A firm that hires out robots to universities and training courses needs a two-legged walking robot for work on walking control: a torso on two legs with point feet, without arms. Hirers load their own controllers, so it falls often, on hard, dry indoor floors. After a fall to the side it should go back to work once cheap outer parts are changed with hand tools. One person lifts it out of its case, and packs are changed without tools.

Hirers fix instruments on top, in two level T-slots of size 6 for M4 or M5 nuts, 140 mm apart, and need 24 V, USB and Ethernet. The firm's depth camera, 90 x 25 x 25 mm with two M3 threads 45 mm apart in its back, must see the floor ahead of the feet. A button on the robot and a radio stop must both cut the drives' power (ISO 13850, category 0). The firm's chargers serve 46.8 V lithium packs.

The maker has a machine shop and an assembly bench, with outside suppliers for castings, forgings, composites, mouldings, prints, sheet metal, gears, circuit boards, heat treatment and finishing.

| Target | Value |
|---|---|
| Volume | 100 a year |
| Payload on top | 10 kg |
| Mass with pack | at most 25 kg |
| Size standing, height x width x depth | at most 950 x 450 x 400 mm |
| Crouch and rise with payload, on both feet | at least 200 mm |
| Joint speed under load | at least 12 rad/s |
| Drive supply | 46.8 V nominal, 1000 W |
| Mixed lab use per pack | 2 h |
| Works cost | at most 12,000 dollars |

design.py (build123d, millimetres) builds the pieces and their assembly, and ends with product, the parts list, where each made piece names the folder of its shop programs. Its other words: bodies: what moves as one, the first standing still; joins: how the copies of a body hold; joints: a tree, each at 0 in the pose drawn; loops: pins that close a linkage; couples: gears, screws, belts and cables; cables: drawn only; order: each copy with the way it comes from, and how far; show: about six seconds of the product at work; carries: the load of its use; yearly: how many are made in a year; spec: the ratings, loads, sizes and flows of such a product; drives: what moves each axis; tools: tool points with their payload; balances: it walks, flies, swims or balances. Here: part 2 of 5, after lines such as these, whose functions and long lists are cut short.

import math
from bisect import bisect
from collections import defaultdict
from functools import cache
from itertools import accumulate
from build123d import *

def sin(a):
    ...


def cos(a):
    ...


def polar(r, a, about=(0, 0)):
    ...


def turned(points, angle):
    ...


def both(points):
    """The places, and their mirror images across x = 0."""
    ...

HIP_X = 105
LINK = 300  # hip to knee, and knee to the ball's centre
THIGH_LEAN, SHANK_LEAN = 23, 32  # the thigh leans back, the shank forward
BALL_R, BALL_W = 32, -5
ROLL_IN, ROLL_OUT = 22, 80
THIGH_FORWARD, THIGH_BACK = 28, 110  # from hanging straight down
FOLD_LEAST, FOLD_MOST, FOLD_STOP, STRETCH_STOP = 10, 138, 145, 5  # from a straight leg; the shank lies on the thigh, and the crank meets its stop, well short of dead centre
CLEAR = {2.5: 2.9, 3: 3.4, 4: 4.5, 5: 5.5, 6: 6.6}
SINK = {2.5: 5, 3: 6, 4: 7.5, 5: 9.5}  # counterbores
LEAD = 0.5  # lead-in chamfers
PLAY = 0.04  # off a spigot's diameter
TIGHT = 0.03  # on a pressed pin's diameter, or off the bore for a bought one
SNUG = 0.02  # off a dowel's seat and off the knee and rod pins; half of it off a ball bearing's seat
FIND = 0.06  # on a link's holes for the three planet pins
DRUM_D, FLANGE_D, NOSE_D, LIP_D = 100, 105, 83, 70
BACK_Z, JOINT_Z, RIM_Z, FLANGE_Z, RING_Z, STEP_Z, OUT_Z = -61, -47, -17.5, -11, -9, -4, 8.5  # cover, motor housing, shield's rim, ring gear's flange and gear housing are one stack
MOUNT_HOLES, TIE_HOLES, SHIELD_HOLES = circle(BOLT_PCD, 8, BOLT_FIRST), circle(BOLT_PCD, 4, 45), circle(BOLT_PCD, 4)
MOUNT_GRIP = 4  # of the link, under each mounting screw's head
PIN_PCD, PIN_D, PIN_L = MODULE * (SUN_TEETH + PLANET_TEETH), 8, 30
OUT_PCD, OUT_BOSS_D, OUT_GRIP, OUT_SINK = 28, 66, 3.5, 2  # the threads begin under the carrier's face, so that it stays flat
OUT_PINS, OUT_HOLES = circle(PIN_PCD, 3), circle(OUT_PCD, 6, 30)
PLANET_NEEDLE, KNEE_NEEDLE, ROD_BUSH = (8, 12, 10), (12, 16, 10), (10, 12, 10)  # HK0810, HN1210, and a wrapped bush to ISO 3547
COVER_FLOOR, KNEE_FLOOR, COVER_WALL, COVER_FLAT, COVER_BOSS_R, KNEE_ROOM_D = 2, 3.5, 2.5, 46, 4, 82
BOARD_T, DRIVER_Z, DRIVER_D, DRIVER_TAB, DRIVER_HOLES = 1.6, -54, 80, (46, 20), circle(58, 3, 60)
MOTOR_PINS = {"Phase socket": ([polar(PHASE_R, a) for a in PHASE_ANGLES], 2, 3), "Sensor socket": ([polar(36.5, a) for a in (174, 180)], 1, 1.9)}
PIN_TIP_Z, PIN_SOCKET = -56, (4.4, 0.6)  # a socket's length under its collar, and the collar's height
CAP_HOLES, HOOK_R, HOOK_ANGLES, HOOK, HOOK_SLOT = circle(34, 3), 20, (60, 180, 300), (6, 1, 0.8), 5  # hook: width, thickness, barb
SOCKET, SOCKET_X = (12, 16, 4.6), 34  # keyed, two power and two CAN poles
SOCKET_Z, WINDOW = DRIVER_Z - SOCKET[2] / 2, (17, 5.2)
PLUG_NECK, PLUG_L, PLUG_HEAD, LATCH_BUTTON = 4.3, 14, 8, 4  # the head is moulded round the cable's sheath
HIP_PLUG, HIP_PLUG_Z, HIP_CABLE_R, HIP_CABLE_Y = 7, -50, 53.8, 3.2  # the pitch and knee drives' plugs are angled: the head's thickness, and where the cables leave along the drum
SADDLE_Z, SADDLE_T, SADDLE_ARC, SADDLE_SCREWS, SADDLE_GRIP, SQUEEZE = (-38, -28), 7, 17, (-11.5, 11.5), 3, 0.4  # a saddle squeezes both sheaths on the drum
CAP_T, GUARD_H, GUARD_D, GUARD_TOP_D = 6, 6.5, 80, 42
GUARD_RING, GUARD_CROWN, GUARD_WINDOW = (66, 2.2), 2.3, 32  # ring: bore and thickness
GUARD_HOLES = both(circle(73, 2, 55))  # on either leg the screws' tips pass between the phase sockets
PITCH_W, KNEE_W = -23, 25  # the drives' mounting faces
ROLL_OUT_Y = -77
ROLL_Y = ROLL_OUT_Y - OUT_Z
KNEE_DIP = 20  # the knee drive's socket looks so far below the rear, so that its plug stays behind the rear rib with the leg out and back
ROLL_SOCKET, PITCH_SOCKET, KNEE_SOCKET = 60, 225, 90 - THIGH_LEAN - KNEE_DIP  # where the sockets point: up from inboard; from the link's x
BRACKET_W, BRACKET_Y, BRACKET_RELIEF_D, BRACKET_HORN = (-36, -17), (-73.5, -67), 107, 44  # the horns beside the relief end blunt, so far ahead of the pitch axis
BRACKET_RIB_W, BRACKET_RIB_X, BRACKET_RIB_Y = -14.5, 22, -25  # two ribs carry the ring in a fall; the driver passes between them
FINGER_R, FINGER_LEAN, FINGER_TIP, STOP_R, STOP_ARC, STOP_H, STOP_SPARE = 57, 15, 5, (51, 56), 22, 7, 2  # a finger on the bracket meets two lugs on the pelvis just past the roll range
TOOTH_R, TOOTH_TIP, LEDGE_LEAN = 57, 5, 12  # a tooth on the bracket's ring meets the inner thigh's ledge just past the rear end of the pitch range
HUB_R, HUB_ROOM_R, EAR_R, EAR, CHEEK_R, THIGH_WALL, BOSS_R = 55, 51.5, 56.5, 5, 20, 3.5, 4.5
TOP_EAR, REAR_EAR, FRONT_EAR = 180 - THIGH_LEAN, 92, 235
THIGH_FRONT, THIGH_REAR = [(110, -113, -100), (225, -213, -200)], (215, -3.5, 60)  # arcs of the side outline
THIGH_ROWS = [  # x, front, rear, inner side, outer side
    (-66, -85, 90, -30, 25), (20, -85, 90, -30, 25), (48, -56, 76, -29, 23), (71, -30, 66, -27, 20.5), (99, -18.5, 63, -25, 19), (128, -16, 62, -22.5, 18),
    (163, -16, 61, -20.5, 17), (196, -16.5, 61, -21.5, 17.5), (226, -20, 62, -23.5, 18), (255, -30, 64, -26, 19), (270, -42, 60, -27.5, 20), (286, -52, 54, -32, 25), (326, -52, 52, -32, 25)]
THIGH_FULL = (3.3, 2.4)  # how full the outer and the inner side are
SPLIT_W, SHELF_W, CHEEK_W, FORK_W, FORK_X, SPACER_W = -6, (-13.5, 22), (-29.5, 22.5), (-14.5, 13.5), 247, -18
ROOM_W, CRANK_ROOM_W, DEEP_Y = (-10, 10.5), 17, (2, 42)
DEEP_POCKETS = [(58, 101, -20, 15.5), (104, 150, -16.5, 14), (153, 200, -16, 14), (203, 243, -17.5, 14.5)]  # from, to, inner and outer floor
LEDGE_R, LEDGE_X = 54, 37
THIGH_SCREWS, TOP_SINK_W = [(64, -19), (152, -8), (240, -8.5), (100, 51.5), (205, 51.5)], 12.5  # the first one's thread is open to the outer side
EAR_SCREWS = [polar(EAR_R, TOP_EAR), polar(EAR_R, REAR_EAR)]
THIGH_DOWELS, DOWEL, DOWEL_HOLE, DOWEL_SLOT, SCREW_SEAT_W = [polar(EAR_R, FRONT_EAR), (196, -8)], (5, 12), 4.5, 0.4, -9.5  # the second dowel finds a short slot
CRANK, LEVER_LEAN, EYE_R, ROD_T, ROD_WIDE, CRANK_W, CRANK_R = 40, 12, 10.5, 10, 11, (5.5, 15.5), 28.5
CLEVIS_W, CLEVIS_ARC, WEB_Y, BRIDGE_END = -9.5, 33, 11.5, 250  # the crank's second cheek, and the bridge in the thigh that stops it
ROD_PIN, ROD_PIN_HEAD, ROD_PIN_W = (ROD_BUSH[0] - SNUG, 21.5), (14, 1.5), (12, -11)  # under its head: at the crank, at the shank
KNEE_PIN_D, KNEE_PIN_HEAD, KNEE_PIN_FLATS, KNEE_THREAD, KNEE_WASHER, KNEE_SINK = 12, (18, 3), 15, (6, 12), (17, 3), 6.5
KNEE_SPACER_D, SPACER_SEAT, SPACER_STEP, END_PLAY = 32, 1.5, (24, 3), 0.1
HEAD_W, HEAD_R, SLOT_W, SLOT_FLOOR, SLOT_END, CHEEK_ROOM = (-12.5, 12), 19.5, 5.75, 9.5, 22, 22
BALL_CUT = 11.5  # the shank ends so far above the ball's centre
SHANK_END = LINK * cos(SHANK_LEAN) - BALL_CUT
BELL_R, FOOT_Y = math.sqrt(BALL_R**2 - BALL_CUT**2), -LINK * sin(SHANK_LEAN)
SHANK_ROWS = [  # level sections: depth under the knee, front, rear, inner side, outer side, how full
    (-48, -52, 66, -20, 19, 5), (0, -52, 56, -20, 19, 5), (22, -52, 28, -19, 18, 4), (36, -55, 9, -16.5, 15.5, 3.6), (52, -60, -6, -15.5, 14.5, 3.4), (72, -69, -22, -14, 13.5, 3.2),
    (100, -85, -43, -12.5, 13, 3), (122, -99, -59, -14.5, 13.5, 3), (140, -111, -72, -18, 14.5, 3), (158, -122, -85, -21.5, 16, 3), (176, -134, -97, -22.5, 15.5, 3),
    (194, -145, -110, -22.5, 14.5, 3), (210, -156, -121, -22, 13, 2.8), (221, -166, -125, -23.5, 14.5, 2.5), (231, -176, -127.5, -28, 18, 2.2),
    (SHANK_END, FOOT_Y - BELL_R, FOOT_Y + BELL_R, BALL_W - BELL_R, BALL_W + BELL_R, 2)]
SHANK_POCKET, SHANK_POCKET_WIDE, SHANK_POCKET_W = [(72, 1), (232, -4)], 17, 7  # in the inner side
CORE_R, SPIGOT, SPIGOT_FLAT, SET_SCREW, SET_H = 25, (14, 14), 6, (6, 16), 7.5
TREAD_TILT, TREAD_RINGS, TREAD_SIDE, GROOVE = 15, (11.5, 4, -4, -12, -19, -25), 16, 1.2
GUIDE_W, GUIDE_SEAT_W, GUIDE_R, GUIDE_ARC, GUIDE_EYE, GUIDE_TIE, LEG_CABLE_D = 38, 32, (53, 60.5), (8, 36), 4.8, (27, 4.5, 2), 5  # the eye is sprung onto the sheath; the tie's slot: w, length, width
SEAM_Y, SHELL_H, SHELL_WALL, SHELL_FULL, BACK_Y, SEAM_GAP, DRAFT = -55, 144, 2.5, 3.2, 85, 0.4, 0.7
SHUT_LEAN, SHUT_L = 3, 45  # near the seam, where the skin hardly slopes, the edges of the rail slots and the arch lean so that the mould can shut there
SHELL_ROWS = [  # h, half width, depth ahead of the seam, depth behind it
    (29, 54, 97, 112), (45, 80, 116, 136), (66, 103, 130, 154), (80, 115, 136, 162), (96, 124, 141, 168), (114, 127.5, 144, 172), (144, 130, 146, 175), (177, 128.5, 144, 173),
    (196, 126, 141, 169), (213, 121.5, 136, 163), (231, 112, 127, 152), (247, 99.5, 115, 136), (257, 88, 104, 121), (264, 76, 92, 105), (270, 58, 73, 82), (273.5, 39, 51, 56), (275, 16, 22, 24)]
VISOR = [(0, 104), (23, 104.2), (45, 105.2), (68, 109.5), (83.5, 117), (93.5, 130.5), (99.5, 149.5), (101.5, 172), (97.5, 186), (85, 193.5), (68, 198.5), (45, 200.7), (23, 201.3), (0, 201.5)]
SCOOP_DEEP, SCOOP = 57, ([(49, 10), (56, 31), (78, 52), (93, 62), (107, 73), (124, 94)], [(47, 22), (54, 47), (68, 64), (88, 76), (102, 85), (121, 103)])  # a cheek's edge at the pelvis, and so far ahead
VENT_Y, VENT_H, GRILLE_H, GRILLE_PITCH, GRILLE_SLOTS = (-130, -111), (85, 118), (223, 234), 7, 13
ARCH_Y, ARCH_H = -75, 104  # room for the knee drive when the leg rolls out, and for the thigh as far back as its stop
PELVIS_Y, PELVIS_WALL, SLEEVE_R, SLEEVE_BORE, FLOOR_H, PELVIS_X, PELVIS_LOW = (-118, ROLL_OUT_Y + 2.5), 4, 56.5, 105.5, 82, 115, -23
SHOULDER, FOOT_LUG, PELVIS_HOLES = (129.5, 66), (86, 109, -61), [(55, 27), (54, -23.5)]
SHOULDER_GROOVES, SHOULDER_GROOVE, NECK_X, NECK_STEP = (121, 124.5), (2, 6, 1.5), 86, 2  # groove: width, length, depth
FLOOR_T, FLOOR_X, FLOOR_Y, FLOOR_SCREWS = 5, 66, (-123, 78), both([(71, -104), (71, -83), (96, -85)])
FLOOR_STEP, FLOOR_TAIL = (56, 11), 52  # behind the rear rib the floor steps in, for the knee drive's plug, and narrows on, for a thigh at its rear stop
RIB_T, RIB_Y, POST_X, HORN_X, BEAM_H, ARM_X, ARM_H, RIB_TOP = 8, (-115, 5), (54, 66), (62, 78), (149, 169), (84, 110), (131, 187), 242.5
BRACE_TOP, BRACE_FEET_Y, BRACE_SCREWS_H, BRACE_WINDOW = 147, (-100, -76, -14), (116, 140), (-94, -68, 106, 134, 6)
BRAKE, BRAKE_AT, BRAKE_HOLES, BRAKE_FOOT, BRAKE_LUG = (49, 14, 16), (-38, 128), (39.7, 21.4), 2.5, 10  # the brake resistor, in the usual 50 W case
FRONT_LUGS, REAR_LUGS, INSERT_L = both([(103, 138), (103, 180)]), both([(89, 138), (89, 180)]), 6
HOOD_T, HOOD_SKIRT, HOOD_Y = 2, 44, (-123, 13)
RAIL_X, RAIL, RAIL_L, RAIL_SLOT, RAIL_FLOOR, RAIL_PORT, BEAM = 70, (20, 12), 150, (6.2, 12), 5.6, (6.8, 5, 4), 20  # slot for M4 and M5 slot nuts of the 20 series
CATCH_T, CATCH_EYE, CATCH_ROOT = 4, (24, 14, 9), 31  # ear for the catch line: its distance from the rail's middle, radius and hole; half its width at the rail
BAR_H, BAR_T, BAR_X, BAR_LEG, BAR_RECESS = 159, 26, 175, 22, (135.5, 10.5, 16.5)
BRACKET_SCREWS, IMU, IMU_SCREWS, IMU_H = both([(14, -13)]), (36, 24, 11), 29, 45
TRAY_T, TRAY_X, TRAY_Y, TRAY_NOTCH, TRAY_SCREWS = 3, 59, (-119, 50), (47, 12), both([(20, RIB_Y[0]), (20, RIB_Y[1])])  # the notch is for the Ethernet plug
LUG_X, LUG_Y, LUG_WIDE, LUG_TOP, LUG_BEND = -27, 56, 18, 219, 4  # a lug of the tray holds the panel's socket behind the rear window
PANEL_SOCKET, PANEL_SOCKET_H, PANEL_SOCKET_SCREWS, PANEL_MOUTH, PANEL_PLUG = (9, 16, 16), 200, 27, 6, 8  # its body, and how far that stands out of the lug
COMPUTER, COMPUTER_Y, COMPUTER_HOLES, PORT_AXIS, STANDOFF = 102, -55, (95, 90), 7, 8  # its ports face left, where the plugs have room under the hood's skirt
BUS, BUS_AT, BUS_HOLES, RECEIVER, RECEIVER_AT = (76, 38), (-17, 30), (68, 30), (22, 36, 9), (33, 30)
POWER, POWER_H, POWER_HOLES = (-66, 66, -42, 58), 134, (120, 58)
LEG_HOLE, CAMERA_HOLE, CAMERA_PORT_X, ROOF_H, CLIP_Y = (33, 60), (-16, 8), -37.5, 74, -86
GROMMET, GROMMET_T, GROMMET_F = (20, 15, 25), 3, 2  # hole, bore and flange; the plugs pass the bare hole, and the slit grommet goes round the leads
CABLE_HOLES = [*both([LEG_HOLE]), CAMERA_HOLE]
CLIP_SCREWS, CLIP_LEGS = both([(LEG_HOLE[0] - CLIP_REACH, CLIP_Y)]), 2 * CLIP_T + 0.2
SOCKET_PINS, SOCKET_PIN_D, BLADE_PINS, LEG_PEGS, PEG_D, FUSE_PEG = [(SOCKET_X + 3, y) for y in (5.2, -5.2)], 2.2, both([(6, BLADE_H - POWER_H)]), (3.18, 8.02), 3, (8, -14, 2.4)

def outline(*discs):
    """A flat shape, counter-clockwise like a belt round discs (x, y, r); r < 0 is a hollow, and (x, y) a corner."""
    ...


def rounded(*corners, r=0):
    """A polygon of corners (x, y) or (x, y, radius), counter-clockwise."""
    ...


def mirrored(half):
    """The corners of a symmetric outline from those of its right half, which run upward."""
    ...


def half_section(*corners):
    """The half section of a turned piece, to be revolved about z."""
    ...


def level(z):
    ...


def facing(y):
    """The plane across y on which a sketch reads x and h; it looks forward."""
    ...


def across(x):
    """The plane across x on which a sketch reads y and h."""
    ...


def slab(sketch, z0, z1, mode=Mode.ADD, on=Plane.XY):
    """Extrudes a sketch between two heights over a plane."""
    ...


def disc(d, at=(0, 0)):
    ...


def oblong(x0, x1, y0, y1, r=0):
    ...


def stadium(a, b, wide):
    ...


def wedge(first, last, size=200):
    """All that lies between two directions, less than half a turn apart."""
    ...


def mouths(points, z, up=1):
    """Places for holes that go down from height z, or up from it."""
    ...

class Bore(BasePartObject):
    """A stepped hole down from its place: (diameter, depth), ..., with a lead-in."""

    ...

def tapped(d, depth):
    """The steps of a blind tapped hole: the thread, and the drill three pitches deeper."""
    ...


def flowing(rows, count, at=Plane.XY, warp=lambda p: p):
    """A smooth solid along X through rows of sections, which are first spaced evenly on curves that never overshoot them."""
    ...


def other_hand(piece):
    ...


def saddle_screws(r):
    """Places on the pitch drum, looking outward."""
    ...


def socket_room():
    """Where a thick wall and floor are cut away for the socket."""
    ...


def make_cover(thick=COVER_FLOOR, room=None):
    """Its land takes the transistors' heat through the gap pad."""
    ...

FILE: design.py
def knee_cover(flat):
    """Its wall comes in to the guard's ring, so that a fall's blow hardly bends the floor that carries the board. flat: the side of y on which it has one."""
    with BuildPart() as cover:
        add(make_cover(KNEE_FLOOR, disc(KNEE_ROOM_D)))
        slab(sweep_side((KNEE_DIP - 90) * flat, -COVER_FLAT), BACK_Z, JOINT_Z, Mode.SUBTRACT)
        slab(socket_room(), BACK_Z + COVER_FLOOR, JOINT_Z, Mode.SUBTRACT)
        with Locations(*mouths(turned(GUARD_HOLES, KNEE_DIP * flat), BACK_Z, -1)):
            Bore((2.5, KNEE_FLOOR))
    return cover.part


def make_knee_cover_right():
    return knee_cover(1)


def make_knee_cover_left():
    return knee_cover(-1)


def make_driver_board():
    with BuildPart() as board:
        with BuildSketch():
            Circle(DRIVER_D / 2)
            add(oblong(0, DRIVER_TAB[0], -DRIVER_TAB[1] / 2, DRIVER_TAB[1] / 2))
            with Locations(*DRIVER_HOLES):
                Circle(1.6, mode=Mode.SUBTRACT)
            for points, _, hole in MOTOR_PINS.values():
                with Locations(*points):
                    Circle(hole / 2, mode=Mode.SUBTRACT)
            with Locations(*SOCKET_PINS):
                Circle(SOCKET_PIN_D / 2, mode=Mode.SUBTRACT)
        extrude(amount=BOARD_T)
    return board.part


def make_pin_socket(name):
    """Soldered through the board, with its collar under z = 0; its spring fingers are drawn as a tight bore"""
    (_, pin, hole), (length, collar) = MOTOR_PINS[name], PIN_SOCKET
    with BuildPart() as socket:
        revolve(half_section(((pin - TIGHT) / 2, -collar, 0.4), (hole / 2 + 0.4, -collar), (hole / 2 + 0.4, 0), (hole / 2 - 0.05, 0), (hole / 2 - 0.05, length), ((pin - TIGHT) / 2, length)))
    return socket.part


def plug_nose(inset):
    """One corner is cut, so that the plug goes in one way only."""
    y, z = SOCKET[1] / 2 - inset, SOCKET[2] / 2 - inset
    return rounded((-y, -z), (y, -z), (y, 0), (y - z, z), (-y, z))


def make_socket():
    """Origin in its mouth; the plug comes from +z."""
    with BuildPart() as socket:
        slab(oblong(-SOCKET[1] / 2, SOCKET[1] / 2, -SOCKET[2] / 2, SOCKET[2] / 2), -SOCKET[0], 0)
        slab(plug_nose(0.7), -7, 0, Mode.SUBTRACT)
    return socket.part


def plug(low, high, end):
    """A nose, a neck that passes the cover's window, and a head with the latch's button."""
    half, middle = SOCKET[1] / 2, (0, (PLUG_NECK + end) / 2)
    with BuildPart() as body:
        slab(plug_nose(0.7 - TIGHT / 2), -7, 0)
        slab(oblong(-half, half, -SOCKET[2] / 2, SOCKET[2] / 2, 2), 0, PLUG_NECK)
        slab(oblong(-half, half, low, high, 2), PLUG_NECK, end)
        slab(disc(LATCH_BUTTON + 1, middle) - disc(LATCH_BUTTON - 1, middle), -low - 0.6, -low, Mode.SUBTRACT, Plane.XZ)
    return body.part


def make_plug():
    return plug(-PLUG_HEAD / 2, PLUG_HEAD / 2, PLUG_L)


def make_hip_plug():
    return plug(-PLUG_HEAD / 2, HIP_PLUG_Z - SOCKET_Z, PLUG_NECK + HIP_PLUG)


SADDLE_CABLE_X = math.sqrt((DRUM_D / 2) ** 2 - HIP_CABLE_Y**2) + LEG_CABLE_D / 2


def make_cable_clamp():
    """Its feet seat on the drum when both sheaths are squeezed. The grooves flare toward the loops."""
    with BuildPart() as clamp:
        with BuildSketch(level(SADDLE_Z[0])):
            Circle(DRUM_D / 2 + SADDLE_T)
            Circle(DRUM_D / 2, mode=Mode.SUBTRACT)
            add(wedge(-SADDLE_ARC, SADDLE_ARC), mode=Mode.INTERSECT)
            for y in (HIP_CABLE_Y, -HIP_CABLE_Y):
                add(stadium((0, y), (SADDLE_CABLE_X - SQUEEZE, y), LEG_CABLE_D), mode=Mode.SUBTRACT)
        extrude(amount=SADDLE_Z[1] - SADDLE_Z[0])
        with Locations(*mouths([(SADDLE_CABLE_X - SQUEEZE, y) for y in (HIP_CABLE_Y, -HIP_CABLE_Y)], SADDLE_Z[1])):
            Bore((LEG_CABLE_D - SQUEEZE, 2), lead=0.8)
        with Locations(*saddle_screws(DRUM_D / 2 + SADDLE_T)):
            Bore((SINK[3] + LEAD, SADDLE_T - SADDLE_GRIP), (CLEAR[3], SADDLE_T + 1))
    return clamp.part


def make_roll_cap():
    """It snaps on over the tie screws, and is prised off at the notch."""
    (wide, thick, barb), catch = HOOK, COVER_FLOOR
    tip = HOOK_R + 0.1 + barb
    hook = rounded((HOOK_R - thick, 1 - CAP_T), (HOOK_R, 1 - CAP_T), (HOOK_R, catch), (tip, catch + 0.5), (tip, catch + 0.8), (HOOK_R - 0.2, catch + 2.4), (HOOK_R - thick, catch + 2.4))
    with BuildPart() as cap:
        revolve(half_section((0, -CAP_T), (DRUM_D / 2, -CAP_T, LEAD), (DRUM_D / 2, 0), (DRUM_D / 2 - 2, 0), (DRUM_D / 2 - 2, 1.5 - CAP_T), (0, 1.5 - CAP_T)))
        for at in CAP_HOLES:
            slab(disc(4, at), 1 - CAP_T, 0)  # rests
        for a in HOOK_ANGLES:
            slab(hook, -wide / 2, wide / 2, on=Plane.XZ.rotated((0, 0, a)))
        slab(oblong(-DRUM_D, 5 - DRUM_D / 2, -4, 4), -1.2, 0, Mode.SUBTRACT)
    return cap.part


GUARD_SECTION = [(0, GUARD_CROWN - GUARD_H), (0, -GUARD_H), (GUARD_TOP_D / 2, -GUARD_H), (GUARD_D / 2, -GUARD_RING[1]), (GUARD_D / 2, 0), (GUARD_RING[0] / 2, 0), (GUARD_TOP_D / 2, GUARD_CROWN - GUARD_H)]


def make_knee_guard():
    """A hollow dome, open front and rear, whose ring stands close by the wall of the knee drive's cover. A hard fall crushes it, and it is changed from outside."""
    with BuildPart() as guard:
        revolve(half_section(*GUARD_SECTION))
        for s in (1, -1):
            window = oblong(*sorted((s * (GUARD_TOP_D / 2 - 2), s * GUARD_D)), -GUARD_WINDOW / 2, GUARD_WINDOW / 2, 3.5)
            slab(window, -GUARD_H, -GUARD_RING[1], Mode.SUBTRACT)
            with BuildSketch() as opening:
                add(window & disc(GUARD_RING[0] + 1))
                fillet(opening.vertices().filter_by(lambda v: is_corner(opening.sketch, v)), 3.5)
            extrude(amount=-GUARD_RING[1], mode=Mode.SUBTRACT)
        with Locations(*mouths(GUARD_HOLES, -GUARD_H, -1)):
            Bore((SINK[3], GUARD_H - GUARD_RING[1]))
        with Locations(*mouths(GUARD_HOLES, -GUARD_RING[1], -1)):
            CounterSinkHole(CLEAR[2.5] / 2, 1.12 * 2.5, GUARD_RING[1], 90)
    return guard.part


# ---- The leg
def sweep_side(angle, distance, size=400):
    """All that lies less than the distance from the origin, measured in the direction of the angle."""
    return rounded(*turned([(-size, -size), (distance, -size), (distance, size), (-size, size)], angle))


def finger_outline():
    half, inner = OUT_BOSS_D / 2, BRACKET_W[0]
    return outline((0, 0, half), (*polar(FINGER_R, 180 + FINGER_LEAN), FINGER_TIP), (-half - 7, -28, -6.5), (-half - 0.5, inner), (half, inner))


def tooth_outline():
    """The bracket's ring with its stop tooth, on whose flank the thigh's ledge lies flat."""
    ring, r, lean = (0, 0, FLANGE_D / 2), 5.5, THIGH_BACK + STOP_SPARE - LEDGE_LEAN
    root, tip = (polar(radius, lean + math.degrees(math.acos(off / radius))) for radius, off in ((FLANGE_D / 2 + r + 0.1, LEDGE_X + r), (TOOTH_R, LEDGE_X - TOOTH_TIP)))
    return outline(ring, (*root, -r), (*tip, TOOTH_TIP), (*polar(FLANGE_D / 2 + r + 0.1, lean + 68), -r))


@cache
def make_hip_bracket_left():
    """A flange on the roll output, and a ring round the pitch drive's nose. x points down."""
    half, (front, back), (inner, outer) = OUT_BOSS_D / 2, BRACKET_Y, BRACKET_W
    plan = outline((0, 0, FLANGE_D / 2), (-half, back + 5.5, -5.5), (-half - 0.5, back), (-half - 0.5, front), (half, front), (half + 6, -44, -6))
    with BuildPart() as bracket:
        slab(plan, inner, outer)
        slab(tooth_outline(), PITCH_W, outer)
        slab((plan & sweep_side(90, BRACKET_RIB_Y)) - oblong(-BRACKET_RIB_X, BRACKET_RIB_X, back, 0, 10.5), outer, BRACKET_RIB_W)
        slab(sweep_side(270, BRACKET_HORN), inner, PITCH_W, Mode.SUBTRACT)
        slab(disc(BRACKET_RELIEF_D), inner, PITCH_W, Mode.SUBTRACT)
        with BuildSketch(facing(back)):
            add(finger_outline())
        extrude(amount=back - front)
        slab(disc(OUT_BOSS_D - 1), -front, -ROLL_OUT_Y, on=Plane.XZ)
        with Locations((0, 0, PITCH_W)), Locations(Rot(180, 0, 0)):
            Bore((NOSE_D, BRACKET_RIB_W - PITCH_W), lead=LEAD)
        with Locations(*mouths(turned(MOUNT_HOLES, PITCH_SOCKET), outer)):
            Bore((SINK[4], outer - PITCH_W - MOUNT_GRIP), (CLEAR[4], outer - PITCH_W))
        with Locations(facing(ROLL_OUT_Y)):
            with Locations(*turned(OUT_PINS, 90)):
                Bore((PIN_D + FIND, back - ROLL_OUT_Y), lead=LEAD)
            with Locations(*turned(OUT_HOLES, 90)):
                Bore((CLEAR[5], back - ROLL_OUT_Y))
    return bracket.part


def make_hip_bracket_right():
    return other_hand(make_hip_bracket_left())


def thigh_outline():
    hub, ear = (0, 0, HUB_R), lambda a: (*polar(EAR_R, a), EAR)
    return outline(hub, *THIGH_FRONT, (LINK, 0, CHEEK_R), THIGH_REAR, ear(REAR_EAR), hub, ear(TOP_EAR), hub, ear(FRONT_EAR))


def thigh_room():
    """The room for crank and rod, inside the walls and round the screws' bosses."""
    front = [(x, y, r - THIGH_WALL) for x, y, r in THIGH_FRONT]
    with BuildSketch() as room:
        add(outline((0, 0, HUB_ROOM_R), *front, (FORK_X + 20, THIGH_FRONT[1][1] - THIGH_FRONT[1][2] + THIGH_WALL), (FORK_X + 20, 47), (FORK_X - 18, 47, 0), (205, 45, 8), (60, 45, 10)))
        bosses = [*THIGH_SCREWS, THIGH_DOWELS[1]]
        with Locations(*bosses):
            Circle(BOSS_R, mode=Mode.SUBTRACT)
        fillet(room.vertices().filter_by(lambda v: any(abs(math.dist((v.X, v.Y), b) - BOSS_R) < 0.01 for b in bosses) and is_corner(room.sketch, v)), 4.5)
    return room.sketch


def crank_groove():
    """The inner half's room. The crank's cheek runs round its boss, and meets a bridge before the knee is straight."""
    stop = 180 - STRETCH_STOP - LEVER_LEAN + CLEVIS_ARC + math.degrees(math.asin(EYE_R / CRANK))
    with BuildSketch() as room:
        add(thigh_room())
        Circle(CRANK_R, mode=Mode.SUBTRACT)
        add(wedge(stop, BRIDGE_END), mode=Mode.SUBTRACT)
        fillet(room.vertices().filter_by(lambda v: v.X < 0 and is_corner(room.sketch, v)), EYE_R + 0.5)
    return room.sketch


def is_corner(shape, vertex):
    ways = [e.tangent_at(end) for e in shape.edges() for end in (0, 1) if (e.position_at(end) - Vector(vertex)).length < 1e-4]
    return len(ways) == 2 and abs(ways[0].dot(ways[1])) < 0.999


@cache
def thigh_skin():
    with BuildPart() as skin:
        add(flowing([(*row, 0, *THIGH_FULL) for row in THIGH_ROWS], 40))
        slab(thigh_outline(), CHEEK_W[0], CHEEK_W[1], Mode.INTERSECT)
    return skin.part


def thigh_pockets(side):
    """What both halves have: the rod's room, deeper pockets between ribs, and the fork. side: 0 inner, 1 outer."""
    slab(thigh_room() if side else crank_groove(), *sorted((SPLIT_W, ROOM_W[side])), Mode.SUBTRACT)
    for x0, x1, *floors in DEEP_POCKETS:
        slab(oblong(x0, x1, *DEEP_Y, 7), *sorted((SPLIT_W, floors[side])), Mode.SUBTRACT)
    slab(oblong(FORK_X, 2 * LINK, -LINK, LINK), *sorted((SPLIT_W, FORK_W[side])), Mode.SUBTRACT)


@cache
def make_outer_thigh_left():
    with BuildPart() as half:
        add(thigh_skin())
        slab(disc(3 * LINK), -50, SPLIT_W, Mode.SUBTRACT)
        slab(disc(LINK), SHELF_W[1], 50, Mode.SUBTRACT)
        slab(disc(DRUM_D), CRANK_ROOM_W, KNEE_W)
        thigh_pockets(1)
        slab(disc(2 * HUB_ROOM_R - 0.4), SPLIT_W, CRANK_ROOM_W, Mode.SUBTRACT)
        with Locations((0, 0, KNEE_W)):
            Bore((NOSE_D, KNEE_W - CRANK_ROOM_W), lead=LEAD)
        with Locations(*mouths(turned(MOUNT_HOLES, KNEE_SOCKET), CRANK_ROOM_W, -1)):
            Bore((SINK[4], KNEE_W - MOUNT_GRIP - CRANK_ROOM_W), (CLEAR[4], KNEE_W - CRANK_ROOM_W))
        with Locations(*mouths([*THIGH_SCREWS[1:], EAR_SCREWS[1]], SPLIT_W, -1)):
            Bore(*tapped(4, 10))
        with Locations(*mouths(THIGH_SCREWS[:1], SHELF_W[1])):
            Bore((SINK[4], SHELF_W[1] - TOP_SINK_W), (4, SHELF_W[1] - SPLIT_W))
        with Locations(*mouths(EAR_SCREWS[:1], SPLIT_W, -1)):
            Bore((4, SHELF_W[1] - SPLIT_W))
        with Locations(*mouths(THIGH_DOWELS, SPLIT_W, -1)):
            Bore((DOWEL[0] - SNUG, 10), lead=0.3)
        with BuildSketch(level(CHEEK_W[1])), Locations((LINK, 0)):
            RectangleRounded(KNEE_PIN_HEAD[0] + 2, KNEE_PIN_FLATS + 0.1, 5.2)  # holds the pin's head against turning
        extrude(amount=-KNEE_PIN_HEAD[1], mode=Mode.SUBTRACT)
        with Locations((LINK, 0, CHEEK_W[1])):
            Bore((KNEE_PIN_D, CHEEK_W[1] - FORK_W[1]))
    return half.part


def dowel_slot():
    way = Vector(THIGH_DOWELS[1]) - Vector(THIGH_DOWELS[0])
    return stadium(*(polar(s * DOWEL_SLOT / 2, math.degrees(math.atan2(way.Y, way.X)), THIGH_DOWELS[1]) for s in (-1, 1)), DOWEL[0] + TIGHT)


@cache
def make_inner_thigh_left():
    face = PITCH_W + OUT_Z
    with BuildPart() as half:
        add(thigh_skin())
        slab(disc(3 * LINK), SPLIT_W, 50, Mode.SUBTRACT)
        for clear in (disc(2 * LEDGE_R), sweep_side(-LEDGE_LEAN, LEDGE_X), sweep_side(THIGH_FORWARD, LEDGE_X)):  # room for the hip bracket; the ledge's rear end is the pitch stop
            slab(clear, -50, SHELF_W[0], Mode.SUBTRACT)
        thigh_pockets(0)
        slab(disc(OUT_BOSS_D - 1), face, SHELF_W[0])
        slab(disc(2 * CHEEK_R + 16, (LINK, 0)), SPACER_W, SPLIT_W, Mode.SUBTRACT)
        with Locations(*mouths(OUT_HOLES, SPLIT_W)):
            Bore((SINK[5], SPLIT_W - face - OUT_GRIP), (CLEAR[5], SPLIT_W - face))
        with Locations(*mouths(OUT_PINS, face, -1)):
            Bore((PIN_D + FIND, SPLIT_W - face), lead=LEAD)
        with Locations(*mouths([*THIGH_SCREWS, *EAR_SCREWS], CHEEK_W[0], -1)):
            Bore((SINK[4], SCREW_SEAT_W - CHEEK_W[0]), (CLEAR[4], SPLIT_W - CHEEK_W[0]))
        with Locations(*mouths(THIGH_DOWELS[:1], SPLIT_W)):
            Bore((DOWEL[0] + TIGHT, DOWEL_HOLE), lead=0.3)
        slab(dowel_slot(), SPLIT_W - DOWEL_HOLE, SPLIT_W, Mode.SUBTRACT)
        with Locations((LINK, 0, SPACER_W)):
            Bore((KNEE_PIN_D, 1), lead=LEAD)
        with Locations(*mouths([(LINK, 0)], CHEEK_W[0], -1)):
            Bore((KNEE_PIN_HEAD[0] + 0.5, KNEE_SINK), (KNEE_PIN_D, SPACER_W - CHEEK_W[0]), lead=LEAD)
    return half.part


def make_outer_thigh_right():
    return other_hand(make_outer_thigh_left())


def make_inner_thigh_right():
    return other_hand(make_inner_thigh_left())


@cache
def make_crank_left():
    """A clevis: the rod's pin lies in two cheeks, which a web joins on the side that the rod never reaches."""
    face, ends = KNEE_W - OUT_Z, [(CRANK, 0, EYE_R), (*polar(CRANK, CLEVIS_ARC), EYE_R)]
    with BuildPart() as crank:
        slab(outline((0, 0, OUT_BOSS_D / 2), *ends), *CRANK_W)
        slab(disc(OUT_BOSS_D - 1), CRANK_W[1], face)
        slab(outline(*ends, (0, 0, EYE_R + 0.1 - CRANK)), CLEVIS_W, CRANK_W[0])
        slab(sweep_side(90, WEB_Y), -CRANK_W[0], CRANK_W[0], Mode.SUBTRACT)
        with Locations(*mouths(OUT_HOLES, CRANK_W[0], -1)):
            Bore((SINK[5], face - OUT_GRIP - CRANK_W[0]), (CLEAR[5], face - CRANK_W[0]))
        with Locations(*mouths(turned(OUT_PINS, 60), face)):
            Bore((PIN_D + FIND, face - CRANK_W[0]), lead=LEAD)
        with Locations((CRANK, 0, CRANK_W[1])):
            Bore((ROD_PIN_HEAD[0] + 0.5, CRANK_W[1] - ROD_PIN_W[0]), (ROD_PIN[0] - TIGHT, CRANK_W[1] - CLEVIS_W))
    return crank.part


def make_crank_right():
    return other_hand(make_crank_left())


def make_push_rod():
    neck, waist = 25, ROD_WIDE / 2
    with BuildPart() as rod:
        hollows = [(x, y * (waist + neck), -neck) for x, y in ((20, -1), (LINK - 20, -1), (LINK - 20, 1), (20, 1))]
        slab(outline((0, 0, EYE_R), *hollows[:2], (LINK, 0, EYE_R), *hollows[2:]), -ROD_T / 2, ROD_T / 2)
        with Locations(*mouths([(0, 0), (LINK, 0)], ROD_T / 2)):
            Bore((ROD_BUSH[1], ROD_T), lead=LEAD)
    return rod.part


def make_rod_pin():
    (d, length), (head, high) = ROD_PIN, ROD_PIN_HEAD
    with BuildPart() as pin:
        revolve(half_section((0, -high), (head / 2, -high, 0.3), (head / 2, 0), (d / 2, 0), (d / 2, length, LEAD), (0, length)))
    return pin.part


KNEE_PIN_END = CHEEK_W[0] + KNEE_SINK


def make_knee_pin():
    """Flats on its head hold it in the outer cheek. Its screw draws the washer against the pin's end, so the fork isn't squeezed."""
    seat, r = CHEEK_W[1] - KNEE_PIN_HEAD[1], (KNEE_PIN_D - SNUG) / 2
    with BuildPart() as pin:
        revolve(half_section((0, KNEE_PIN_END), (r, KNEE_PIN_END, LEAD), (r, seat), (KNEE_PIN_HEAD[0] / 2, seat), (KNEE_PIN_HEAD[0] / 2, CHEEK_W[1], LEAD), (0, CHEEK_W[1])))
        with Locations(*mouths([(0, 0)], KNEE_PIN_END, -1)):
            Bore(*tapped(*KNEE_THREAD))
        for side in (90, 270):
            slab(sweep_side(side, -KNEE_PIN_FLATS / 2), seat, CHEEK_W[1], Mode.SUBTRACT)
    return pin.part


def make_knee_spacer(gap):
    """A thrust washer, pressed into the shank's head, whose face is z = 0; it runs on a cheek. A thick one is stepped."""
    bore, r, top, (neck, flange) = (KNEE_PIN_D + 0.2) / 2, KNEE_SPACER_D / 2 + PLAY, gap - END_PLAY, SPACER_STEP
    rim = [(r, flange), (neck / 2, flange), (neck / 2, top)] if top > flange else [(r, top)]
    with BuildPart() as spacer:
        revolve(half_section((bore, -SPACER_SEAT), (r, -SPACER_SEAT), *rim, (bore, top, LEAD)))
    return spacer.part


LEVER = polar(CRANK, 180 - LEVER_LEAN)
FOLDED, STOPPED = FOLD_MOST - 90, FOLD_STOP - 90  # square to the folded thigh, toward the shank
UPRIGHT = Plane((0, 0, 0), x_dir=(cos(SHANK_LEAN), sin(SHANK_LEAN), 0), z_dir=(0, 0, 1))  # in the shank: x plumb down, y level to the rear
SOLE = Plane(UPRIGHT.from_local_coords((SHANK_END, FOOT_Y, BALL_W)), x_dir=UPRIGHT.y_dir, z_dir=-UPRIGHT.x_dir)  # where the foot meets the shank: z up, x to the rear
SET_MOUTH, KNEE_BORE = 34, KNEE_NEEDLE[1] - 0.05


def slot_outline():
    """What the rod and its eye sweep between the shank's ears."""
    with BuildSketch() as slot:
        add(disc(4 * CRANK))
        with BuildSketch(mode=Mode.SUBTRACT):
            add(sweep_side(180 + STOPPED, SLOT_FLOOR))
            add(sweep_side(180 - LEVER_LEAN, SLOT_END), mode=Mode.INTERSECT)
    return slot.sketch

@cache
def make_shank_left():
    with BuildPart() as shank:
        add(flowing([(*row[:5], (row[3] + row[4]) / 2, row[5], row[5]) for row in SHANK_ROWS], 44, UPRIGHT))
        slab(outline((*LEVER, EYE_R), (0, 0, HEAD_R), (55, -69.5, -50), (130, -60), (2 * LINK, -60), (2 * LINK, 60), (130, 60), (50, 83, -60), (5, -2, 24)), -50, 50, Mode.INTERSECT)
        slab(sweep_side(FOLDED, CHEEK_ROOM), HEAD_W[1], 50, Mode.SUBTRACT)  # flats between the cheeks
        slab(sweep_side(FOLDED, CHEEK_ROOM), -50, HEAD_W[0], Mode.SUBTRACT)
        slab(slot_outline(), -SLOT_W, SLOT_W, Mode.SUBTRACT)
        slab(stadium(*SHANK_POCKET, SHANK_POCKET_WIDE), -50, SHANK_POCKET_W, Mode.SUBTRACT)
        for w, up in zip(HEAD_W, (-1, 1)):
            with Locations(*mouths([(0, 0)], w, up)):
                Bore((KNEE_SPACER_D, SPACER_SEAT), lead=0.3)
            with Locations(*mouths([(0, 0)], w - up * SPACER_SEAT, up)):
                Bore((KNEE_BORE, 1.5 * KNEE_NEEDLE[2]), lead=LEAD)
        with Locations(*mouths([LEVER], HEAD_W[0], -1)):
            Bore((ROD_PIN_HEAD[0] + 0.5, ROD_PIN_W[1] - HEAD_W[0]), (ROD_PIN[0] - TIGHT, HEAD_W[1] - HEAD_W[0]))
        with Locations(SOLE.location * Rot(180, 0, 0)):
            Bore((SPIGOT[0], SPIGOT[1] + 1), lead=LEAD)
        with Locations(SOLE.location * Pos(SET_MOUTH, 0, SET_H) * Rot(0, 90, 0)):
            Bore((SET_SCREW[0], SET_MOUTH))
    return shank.part


def make_shank_right():
    return other_hand(make_shank_left())


def ball_section(r):
    """A ball under its cut, which lies on z = 0."""
    with BuildSketch(Plane.XZ) as shape:
        with Locations((0, -BALL_CUT)):
            Circle(r)
        add(oblong(0, r + 1, -3 * r, 0), mode=Mode.INTERSECT)
    return shape.sketch


def make_foot_core():
    r = (SPIGOT[0] - PLAY) / 2
    with BuildPart() as core:
        revolve(ball_section(CORE_R))
        revolve(half_section((0, 0), (r, 0), (r, SPIGOT[1], LEAD), (0, SPIGOT[1])))
        slab(oblong(SPIGOT_FLAT, SPIGOT[0], -r, r), SET_H - 4, SET_H + 4, Mode.SUBTRACT)  # for the set screw
    return core.part


def tread_skin():
    """The ball with its grooves; all of them draw sideways out of the mould."""
    tilted = Plane((0, 0, -BALL_CUT), x_dir=(0, 1, 0), z_dir=(-sin(TREAD_TILT), 0, cos(TREAD_TILT)))
    side_r = math.sqrt(BALL_R**2 - TREAD_SIDE**2)
    with BuildPart() as skin:
        revolve(ball_section(BALL_R))
        for z in TREAD_RINGS:
            slab(disc(3 * BALL_R) - disc(2 * math.sqrt((BALL_R - GROOVE) ** 2 - z**2)), z - GROOVE / 2, z + GROOVE / 2, Mode.SUBTRACT, tilted)
        for s in (1, -1):
            slab(disc(2 * side_r + 3, (0, -BALL_CUT)) - disc(2 * side_r - 1.2, (0, -BALL_CUT)), *sorted((s * (TREAD_SIDE - GROOVE), s * BALL_R)), Mode.SUBTRACT, Plane.XZ)
    return skin.part


def make_foot_tread():
    with BuildPart() as tread:
        add(tread_skin())
        revolve(ball_section(CORE_R), mode=Mode.SUBTRACT)
    return tread.part


def make_cable_guide_left():
    """On top of the thigh's hub, with an eye for the knee drive's cable."""
    inner, outer = GUIDE_R
    eye = polar(outer - 2.5, TOP_EAR - GUIDE_ARC[1])
    with BuildPart() as guide:
        with BuildSketch(level(SHELF_W[1])):
            Circle(outer)
            add(sweep_side(TOP_EAR + GUIDE_ARC[0] + 90, 0), mode=Mode.INTERSECT)
            add(sweep_side(TOP_EAR - GUIDE_ARC[1] - 90, 0), mode=Mode.INTERSECT)
            add(disc(GUIDE_EYE + 4, eye))
            add(disc(GUIDE_EYE, eye), mode=Mode.SUBTRACT)
            add(stadium(eye, polar(outer + GUIDE_EYE, TOP_EAR - GUIDE_ARC[1]), LEG_CABLE_D - 1.4), mode=Mode.SUBTRACT)  # the cable is pushed in here
            Circle(inner, mode=Mode.SUBTRACT)
        extrude(amount=GUIDE_W - SHELF_W[1])
        slab(stadium(polar(inner - 5, TOP_EAR), polar(outer + 5, TOP_EAR), SINK[4]), GUIDE_SEAT_W, GUIDE_W, Mode.SUBTRACT)
        slab(stadium(*((inner + GUIDE_TIE[2] + 0.5, GUIDE_TIE[0] + s * (GUIDE_TIE[1] - GUIDE_TIE[2]) / 2) for s in (-1, 1)), GUIDE_TIE[2]), 0, 3, Mode.SUBTRACT, Plane.XZ.rotated((0, 0, TOP_EAR + GUIDE_ARC[0])))
        with Locations((*EAR_SCREWS[0], GUIDE_W)):
            Bore((CLEAR[4], GUIDE_W - SHELF_W[1]))
    return guide.part


def make_cable_guide_right():
    return other_hand(make_cable_guide_left())


# ---- The torso's frame
FLOOR_TOP, HOOD_TOP, TRAY_TOP = FLOOR_H + FLOOR_T, RIB_TOP + HOOD_T, BEAM_H[1] + TRAY_T
FOOT_X, SKIRT_H = sum(POST_X) / 2, RIB_TOP - HOOD_SKIRT + 10
POWER_SCREWS = both([(POWER_HOLES[0] / 2, POWER_H + s * POWER_HOLES[1] / 2) for s in (-1, 1)])
ROLL_HOLES = [(HIP_X + x, h) for x, h in turned(MOUNT_HOLES, 180 - ROLL_SOCKET)]


def corners(size, about=(0, 0)):
    return [(about[0] + i * size[0] / 2, about[1] + k * size[1] / 2) for i in (-1, 1) for k in (-1, 1)]


def pelvis_outline():
    (lug_x, lug_h), (x0, x1, low), ring, r = SHOULDER, FOOT_LUG, (HIP_X, 0, SLEEVE_R), 3.5
    half = [(47, PELVIS_LOW - 10, -10), ring, (x0 + 2, low + 2, 2), (x1 - 2, low + 2, 2), (*polar(SLEEVE_R + r + 0.1, -81, (HIP_X, 0)), -r), ring,
            (lug_x + r, math.sqrt((SLEEVE_R + r + 0.1) ** 2 - (lug_x + r - HIP_X) ** 2), -r), (lug_x - 1, lug_h - 1, 1), (PELVIS_X + r, lug_h + r, -r), (PELVIS_X, FLOOR_H)]
    return outline(*mirrored(half))


def pelvis_pocket():
    return rounded(*mirrored([(42, PELVIS_LOW + 4), (42, 27), (74, 60), (74, ROOF_H)]), r=8.5)


def roll_stops():
    """Two lugs by each drive, on which the finger's flanks lie flat."""
    with BuildSketch() as lugs:
        for roll, s in ((-ROLL_IN - STOP_SPARE, -1), (ROLL_OUT + STOP_SPARE, 1)):
            start = 90 + FINGER_LEAN + roll
            wedge = rounded(*[(0, 0), polar(2 * FINGER_R, start), polar(2 * FINGER_R, start + s * STOP_ARC)][::s])
            add(Pos(HIP_X, 0) * (((disc(2 * STOP_R[1]) - disc(2 * STOP_R[0])) & wedge) - Rot(0, 0, roll - 90) * finger_outline()))
        mirror(about=Plane.YZ)
    return lugs.sketch


def shoulder_grooves():
    (wide, long, _), top = SHOULDER_GROOVE, SHOULDER[1]
    return [stadium((s * x, top - long + wide / 2), (s * x, top + wide), wide) for x in SHOULDER_GROOVES for s in (1, -1)]


def make_pelvis():
    front, back = PELVIS_Y
    rear, face = facing(back).location * Rot(0, 180, 0), facing(front).location
    with BuildPart() as pelvis:
        slab(pelvis_outline(), -back, -front, on=Plane.XZ)
        slab(roll_stops(), -back - STOP_H, -back, on=Plane.XZ)
        slab(pelvis_pocket(), -back, -front - PELVIS_WALL, Mode.SUBTRACT, Plane.XZ)
        for s in (1, -1):
            slab(oblong(*sorted((s * NECK_X, s * 2 * HIP_X)), SHOULDER[1], 2 * FLOOR_H, 3.5), -front - NECK_STEP, -front, Mode.SUBTRACT, Plane.XZ)
        for groove in shoulder_grooves():
            slab(groove, -front - SHOULDER_GROOVE[2], -front, Mode.SUBTRACT, Plane.XZ)
        with Locations(face):
            with Locations(*both([(HIP_X, 0)])):
                Bore((SLEEVE_BORE, ROLL_Y - front), (NOSE_D, back - front), lead=LEAD)
            with Locations(*BRACKET_SCREWS):
                Bore((CLEAR[3], PELVIS_WALL))
            with Locations(*both([(IMU_SCREWS / 2, IMU_H)])):
                Bore((3, PELVIS_WALL))
            with Locations(*CABLE_HOLES):
                Bore((GROMMET[2] + 2, PELVIS_WALL - GROMMET_T), (GROMMET[0], PELVIS_WALL))
            with Locations(*both(PELVIS_HOLES)):
                Bore(*tapped(2.5, 5))
        with Locations(rear):
            with Locations(*both(ROLL_HOLES)):
                Bore((SINK[4], back - ROLL_Y - MOUNT_GRIP), (CLEAR[4], back - ROLL_Y))
        with Locations(*mouths(FLOOR_SCREWS, FLOOR_H)):
            Bore(*tapped(5, 10))
        with Locations(*mouths(CLIP_SCREWS, FLOOR_H)):
            Bore((CLEAR[4], FLOOR_H - ROOF_H))
    return pelvis.part


RIB_FEET, BRACE_FEET = (both([(FOOT_X, y) for y in ys]) for ys in (RIB_Y, BRACE_FEET_Y))
BRACE_SCREWS = both([(FOOT_X, h) for h in BRACE_SCREWS_H])


def floor_outline():
    with BuildSketch() as plate:
        add(rounded(*mirrored([(FLOOR_X + 22, FLOOR_Y[0]), (104, -105), (104, -76), (FLOOR_X, -62), (FLOOR_X, FLOOR_STEP[1]), (*FLOOR_STEP, 4), (FLOOR_TAIL, FLOOR_Y[1])]), r=5))
        for y0, y1 in ((-100, -20), (-8, 66)):
            add(oblong(-42, 42, y0, y1, 10), mode=Mode.SUBTRACT)
        with Locations(*FLOOR_SCREWS, *RIB_FEET, *BRACE_FEET):
            Circle(CLEAR[5] / 2, mode=Mode.SUBTRACT)
    return plate.sketch


def make_floor():
    with BuildPart() as floor:
        extrude(floor_outline(), FLOOR_T)
        with Locations(*mouths([*RIB_FEET, *BRACE_FEET], 0, -1)):
            CounterSinkHole(CLEAR[5] / 2, 1.12 * 5, FLOOR_T, 90)
    return floor.part


def rib_outline():
    """Read as x and h: two posts, a beam out to the side bars, and two horns under the rails."""
    (low, high), (inner, outer), (near, far) = BEAM_H, POST_X, HORN_X
    half = [(inner, low, 1), (inner, FLOOR_TOP), (outer, FLOOR_TOP), (outer, low, 6), (ARM_X[0], low, 4), (ARM_X[0], ARM_H[0], 4), (ARM_X[1], ARM_H[0], 4), (ARM_X[1], ARM_H[1], 4),
            (far, ARM_H[1], 2), (far, RIB_TOP, 2.5), (near, RIB_TOP), (near, high, 2)]
    return rounded(*mirrored(half))


RIB_EDGE_HOLES = [  # places, the way that they open, thread, depth
    (both([(FOOT_X, FLOOR_TOP)]), (0, -1, 0), 5, 9), (both([(RAIL_X, RIB_TOP)]), (0, 1, 0), 4, 12), (both([(TRAY_SCREWS[0][0], BEAM_H[1])]), (0, 1, 0), 3, 8),
    *(([(s * ARM_X[1], BAR_H)], (s, 0, 0), 5, 12) for s in (1, -1)), *(([(s * HORN_X[1], SKIRT_H)], (s, 0, 0), 4, 8) for s in (1, -1))]


def make_rib():
    with BuildPart() as rib:
        slab(rib_outline(), -RIB_T / 2, RIB_T / 2)
        for points, d in ((POWER_SCREWS, 3), (REAR_LUGS, 4), ([*FRONT_LUGS, *BRACE_SCREWS], CLEAR[4])):
            with Locations(*mouths(points, RIB_T / 2)):
                Bore((d, RIB_T))
        for points, way, d, depth in RIB_EDGE_HOLES:
            with Locations(*(Plane((*p, 0), z_dir=way).location for p in points)):
                Bore(*tapped(d, depth))
    return rib.part


BRACE_Y = (RIB_Y[0] + RIB_T / 2, RIB_Y[1] - RIB_T / 2)
BRACE_EDGE_HOLES = [([(y, FLOOR_TOP) for y in BRACE_FEET_Y], (0, -1, 0), 5, 9), *(([(y, h) for h in BRACE_SCREWS_H], (s, 0, 0), 4, 10) for y, s in zip(BRACE_Y, (-1, 1)))]
BRAKE_SCREWS = corners(BRAKE_HOLES, BRAKE_AT)[::3]


def brace_outline():
    """Read as y and h."""
    return oblong(*BRACE_Y, FLOOR_TOP, BRACE_TOP) - oblong(*BRACE_WINDOW)


def make_brace():
    """A side plate between the ribs' posts: it carries the payload fore and aft, and makes a beam of the floor's overhang."""
    with BuildPart() as brace:
        slab(brace_outline(), -RIB_T / 2, RIB_T / 2)
        with Locations(*mouths(BRAKE_SCREWS, RIB_T / 2)):
            Bore((3, RIB_T))
        for points, way, d, depth in BRACE_EDGE_HOLES:
            with Locations(*(Plane((*p, 0), z_dir=way).location for p in points)):
                Bore(*tapped(d, depth))
    return brace.part


COMPUTER_SCREWS, BUS_SCREWS = corners(COMPUTER_HOLES[::-1], (0, COMPUTER_Y)), corners(BUS_HOLES, BUS_AT)
RECEIVER_SCREWS = [(RECEIVER_AT[0], RECEIVER_AT[1] + s * (RECEIVER[1] / 2 - 3.5)) for s in (-1, 1)]


def tray_outline():
    with BuildSketch() as plate:
        add(rounded((-TRAY_X, TRAY_Y[0]), (TRAY_X, TRAY_Y[0]), (TRAY_X, TRAY_NOTCH[1]), TRAY_NOTCH, (TRAY_NOTCH[0], TRAY_Y[1]), (-TRAY_X, TRAY_Y[1]), r=4))
        add(oblong(-38, 38, COMPUTER_Y - 42, COMPUTER_Y + 42, 8), mode=Mode.SUBTRACT)
        with Locations(*TRAY_SCREWS):
            Circle(CLEAR[3] / 2, mode=Mode.SUBTRACT)
    return plate.sketch


LUG_SCREWS = [(LUG_X, PANEL_SOCKET_H + s * PANEL_SOCKET_SCREWS / 2) for s in (-1, 1)]


def lug_outline():
    """Read as x and h, from the end of its bend."""
    (wide, high, _), left, right = PANEL_SOCKET, LUG_X - LUG_WIDE / 2, LUG_X + LUG_WIDE / 2
    window = oblong(LUG_X - wide / 2 - 0.2, LUG_X + wide / 2 + 0.2, PANEL_SOCKET_H - high / 2 - 0.2, PANEL_SOCKET_H + high / 2 + 0.2, 0.5)
    return rounded((left, TRAY_TOP + LUG_BEND), (right, TRAY_TOP + LUG_BEND), (right, LUG_TOP, 4), (left, LUG_TOP, 4)) - window


def make_tray():
    start, end = LUG_Y - LUG_BEND, TRAY_T + LUG_BEND
    with BuildPart() as tray:
        extrude(tray_outline(), TRAY_T)
        slab(oblong(LUG_X - LUG_WIDE / 2, LUG_X + LUG_WIDE / 2, TRAY_Y[1], start), 0, TRAY_T)
        with BuildSketch(across(LUG_X)), Locations((start, end)):
            Circle(LUG_BEND + TRAY_T)
            Circle(LUG_BEND, mode=Mode.SUBTRACT)
            Rectangle(end, end, align=(Align.MIN, Align.MAX), mode=Mode.INTERSECT)
        extrude(amount=LUG_WIDE / 2, both=True)
        lug = Plane((0, LUG_Y, -BEAM_H[1]), x_dir=(1, 0, 0), z_dir=(0, -1, 0))
        slab(lug_outline(), -TRAY_T, 0, on=lug)
        with Locations(lug), Locations(*LUG_SCREWS):
            Bore((3, TRAY_T))
        with Locations(*mouths([*COMPUTER_SCREWS, *BUS_SCREWS, *RECEIVER_SCREWS], TRAY_T)):
            Bore((3, TRAY_T))
    return tray.part


HOOD_WINDOW, SKIRT_WINDOW = (-52, 52, RIB_Y[0] + 16, RIB_Y[1] - 16, 10), (RIB_Y[0] + 14, RIB_Y[1] - 14, SKIRT_H, RIB_TOP - 12, 8)
RAIL_SCREWS = both([(RAIL_X, y) for y in RIB_Y])


def make_hood():
    x, low = HORN_X[1], RIB_TOP - HOOD_SKIRT
    with BuildPart() as hood:
        slab(rounded((x + HOOD_T, low), (x + HOOD_T, HOOD_TOP, 2 * HOOD_T), (-x - HOOD_T, HOOD_TOP, 2 * HOOD_T), (-x - HOOD_T, low), (-x, low), (-x, RIB_TOP, HOOD_T), (x, RIB_TOP, HOOD_T), (x, low)), -HOOD_Y[1], -HOOD_Y[0], on=Plane.XZ)
        slab(oblong(*HOOD_WINDOW), RIB_TOP, HOOD_TOP, Mode.SUBTRACT)
        slab(oblong(*SKIRT_WINDOW), -2 * x, 2 * x, Mode.SUBTRACT, Plane.YZ)
        with Locations(*mouths(RAIL_SCREWS, HOOD_TOP)):
            Bore((CLEAR[4], HOOD_T))
        for y in RIB_Y:
            slab(disc(CLEAR[4], (y, SKIRT_H)), -2 * x, 2 * x, Mode.SUBTRACT, Plane.YZ)
    return hood.part


RAIL_HOLES = [(0, y - SEAM_Y) for y in RIB_Y]


def make_rail_beam():
    with BuildPart() as beam:
        slab(oblong(-BEAM / 2, BEAM / 2, 0, BEAM), -RAIL_L / 2, RAIL_L / 2, on=Plane.XZ)
        with Locations(*mouths(RAIL_HOLES, BEAM)):
            Bore((CLEAR[4], BEAM))
    return beam.part


def make_catch_plate():
    """It lies between beam and rail. The catch line hooks into its ear, which stands out over the shell."""
    half, end, (x, r, hole) = RAIL[0] / 2, RAIL_L / 2, CATCH_EYE
    with BuildPart() as plate:
        slab(outline((-half, -end), (half, -end), (half, -CATCH_ROOT), (x, 0, r), (half, CATCH_ROOT), (half, end), (-half, end)), 0, CATCH_T)
        slab(disc(hole, (x, 0)), 0, CATCH_T, Mode.SUBTRACT)
        with Locations(*mouths(RAIL_HOLES, CATCH_T)):
            Bore((CLEAR[4], CATCH_T))
    return plate.part


def rail_section():
    (wide, high), (mouth, room), (x, z, d) = RAIL, RAIL_SLOT, RAIL_PORT
    with BuildSketch() as shape:
        add(rounded(*mirrored([(wide / 2, 0, 1), (wide / 2, high, 0.5), (mouth / 2, high), (mouth / 2, high - 1.5), (room / 2, high - 1.5), (room / 2, high - 3.2), (mouth / 2, RAIL_FLOOR)]), r=0.4))
        with Locations(*both([(x, z)])):
            Circle(d / 2, mode=Mode.SUBTRACT)
    return shape.sketch


RAIL_SEAT = 2


def make_rail():
    with BuildPart() as rail:
        slab(rail_section(), -RAIL_L / 2, RAIL_L / 2, on=Plane.XZ)
        with Locations(*mouths(RAIL_HOLES, RAIL[1])):
            Bore((SINK[4], RAIL[1] - RAIL_SEAT), (CLEAR[4], RAIL[1]))
    return rail.part


def make_side_bar():
    """A loop to carry the robot by; its ends fork over the ribs. Origin on the robot's middle."""
    root, out, inside = ARM_X[1] - 6, (RIB_Y[1] - RIB_Y[0] + BAR_LEG) / 2, (RIB_Y[1] - RIB_Y[0] - BAR_LEG) / 2
    start, high, deep = BAR_RECESS
    with BuildPart() as bar:
        slab(rounded((root, -out), (BAR_X, -out, 24), (BAR_X, out, 24), (root, out), (root, inside), (BAR_X - BAR_LEG, inside, 10), (BAR_X - BAR_LEG, -inside, 10), (root, -inside)), -BAR_T / 2, BAR_T / 2)
        rims = bar.edges().filter_by(lambda e: abs(e.center().Z) > 1 and e.center().X > root + 1)
        fillet(rims.filter_by(lambda e: abs(e.center().Y) > inside + 1 or e.center().X > BAR_X - 1), 11)
        fillet(bar.edges().filter_by(lambda e: abs(e.center().Z) > BAR_T / 2 - 0.01 and root + 1 < e.center().X < BAR_X - BAR_LEG + 0.1 and abs(e.center().Y) < inside + 0.1), 5)
        for s in (1, -1):
            y = s * (out - BAR_LEG / 2)
            slab(oblong(start, BAR_X, *sorted((s * (out - deep), s * out))), -high / 2, high / 2, Mode.SUBTRACT)  # the screw's pocket
            slab(oblong(root, ARM_X[1], y - RIB_T / 2 - 0.2, y + RIB_T / 2 + 0.2), -BAR_T, BAR_T, Mode.SUBTRACT)
            with Locations(across(start).location * Pos(y, 0)):
                Bore((CLEAR[5], start - root))
    return bar.part


# ---- Shells
TAPER, SHUT_TAPER = (sin(a) / cos(a) for a in (DRAFT, SHUT_LEAN))


@cache
def shell_skin(inset=0.0, way=-1, draft=DRAFT):
    """The torso's outer body, or one that lies so far inside it, with draft from the seam forward (-1) or back (1)."""
    half, ahead, behind = next(row[1:] for row in SHELL_ROWS if row[0] == SHELL_H)
    rows = []
    for h, x, front, rear in SHELL_ROWS:
        tall = abs(SHELL_ROWS[0 if h < SHELL_H else -1][0] - SHELL_H)
        x, front, rear = x * (1 - inset / half), front * (1 - inset / ahead), rear * (1 - inset / behind)
        rows.append((SHELL_H + (h - SHELL_H) * (1 - inset / tall), -x, x, -SEAM_Y - rear, front - SEAM_Y, -SEAM_Y, SHELL_FULL, SHELL_FULL))

    def drafted(p):
        size = 1 + way * (p.Z + SEAM_Y) * (sin(draft) / cos(draft)) / half
        return Vector(SHELL_H + (p.X - SHELL_H) * size, p.Y * size, p.Z)

    return flowing(rows, 30, Plane((0, 0, 0), x_dir=(0, 0, 1), z_dir=(0, -1, 0)), drafted)


@cache
def visor_outline(grown=0.0):
    with BuildSketch() as shape:
        with BuildLine():
            Spline(*VISOR, *((-x, h) for x, h in VISOR[-2:0:-1]), periodic=True)
        make_face()
        if grown:
            edge = shape.edges()[0]
            points = [edge @ (k / 48) + (edge % (k / 48)).cross(Vector(0, 0, 1)) * grown for k in range(48)]
            with BuildLine():
                Spline(*points, periodic=True)
            make_face(mode=Mode.REPLACE)
    return shape.sketch


def prism(sketch, y0=-230, y1=-140):
    return Solid.extrude(facing(y0) * sketch.face(), (0, y1 - y0, 0))


def block(x0, x1, y0, y1, h0, h1):
    return Solid.make_box(x1 - x0, y1 - y0, h1 - h0, Plane((x0, y0, h0)))


def scoops(grown=0.0):
    """The hollows in the shell's cheeks, over the roll drives."""
    def edge(s, y, points):
        run = [Vector(s * (x - 0.8 * grown), y, h + 0.8 * grown) for x, h in points]
        corner = Vector(s * 2 * HIP_X, y, 0)
        return Wire([Edge.make_spline(run, parameters=list(range(len(run)))), Edge.make_line(run[-1], corner), Edge.make_line(corner, run[0])])

    return [Solid.make_loft([edge(s, PELVIS_Y[0] - k * SCOOP_DEEP, points) for k, points in enumerate(SCOOP)], True) for s in (1, -1)]


def post(at, y0, y1, d, grows=1):
    """A drafted round along y, d across at y0."""
    return Solid.make_cone(d / 2, d / 2 + grows * TAPER * abs(y1 - y0), abs(y1 - y0), Plane((at[0], y0, at[1]), z_dir=(0, y1 - y0, 0)))


def sideways(sketch, x0, x1):
    return Solid.extrude(across(x0) * sketch.face(), (x1 - x0, 0, 0))


def shell_openings():
    """What both shells have: slots for the rails and the open underside, all widest at the seam."""
    end, half, low, chin, flare = RAIL_L / 2 + 1, BEAM / 2 + 1, FLOOR_H + 0.5, PELVIS_Y[0] - 0.5, (SHUT_TAPER - TAPER) * SHUT_L
    waist = half + TAPER * (end - SHUT_L)
    slot = rounded(*mirrored([(half, -end), (waist, -SHUT_L), (half + TAPER * end + flare, 0), (waist, SHUT_L), (half, end)]))
    under = rounded((chin, 0), (200, 0), (200, low - 1), (SEAM_Y, low + SHUT_TAPER * (SEAM_Y - chin)), (chin, low))
    arch = rounded((ARCH_Y, 0), (200, 0), *((y, ARCH_H - TAPER * (y - SEAM_Y)) for y in (200, SEAM_Y + SHUT_L)), (SEAM_Y, ARCH_H + flare), (ARCH_Y, low))
    return [sideways(under, -200, 200), sideways(arch, -200, 200), *(Solid.extrude(Pos(s * RAIL_X, SEAM_Y, HOOD_TOP - 2) * slot.face(), (0, 0, 60)) for s in (1, -1))]


def side_windows(s, y):
    """For a leg of the side bar, and in front a vent."""
    bar = oblong(y - BAR_LEG / 2 - 0.8, y + BAR_LEG / 2 + 0.8, BAR_H - BAR_T / 2 - 0.8, BAR_H + BAR_T / 2 + 0.8, 2)
    return [sideways(bar, s * ARM_X[1], s * 200), *[sideways(oblong(*VENT_Y, *VENT_H, 3), s * 95, s * 200)] * (y < SEAM_Y)]
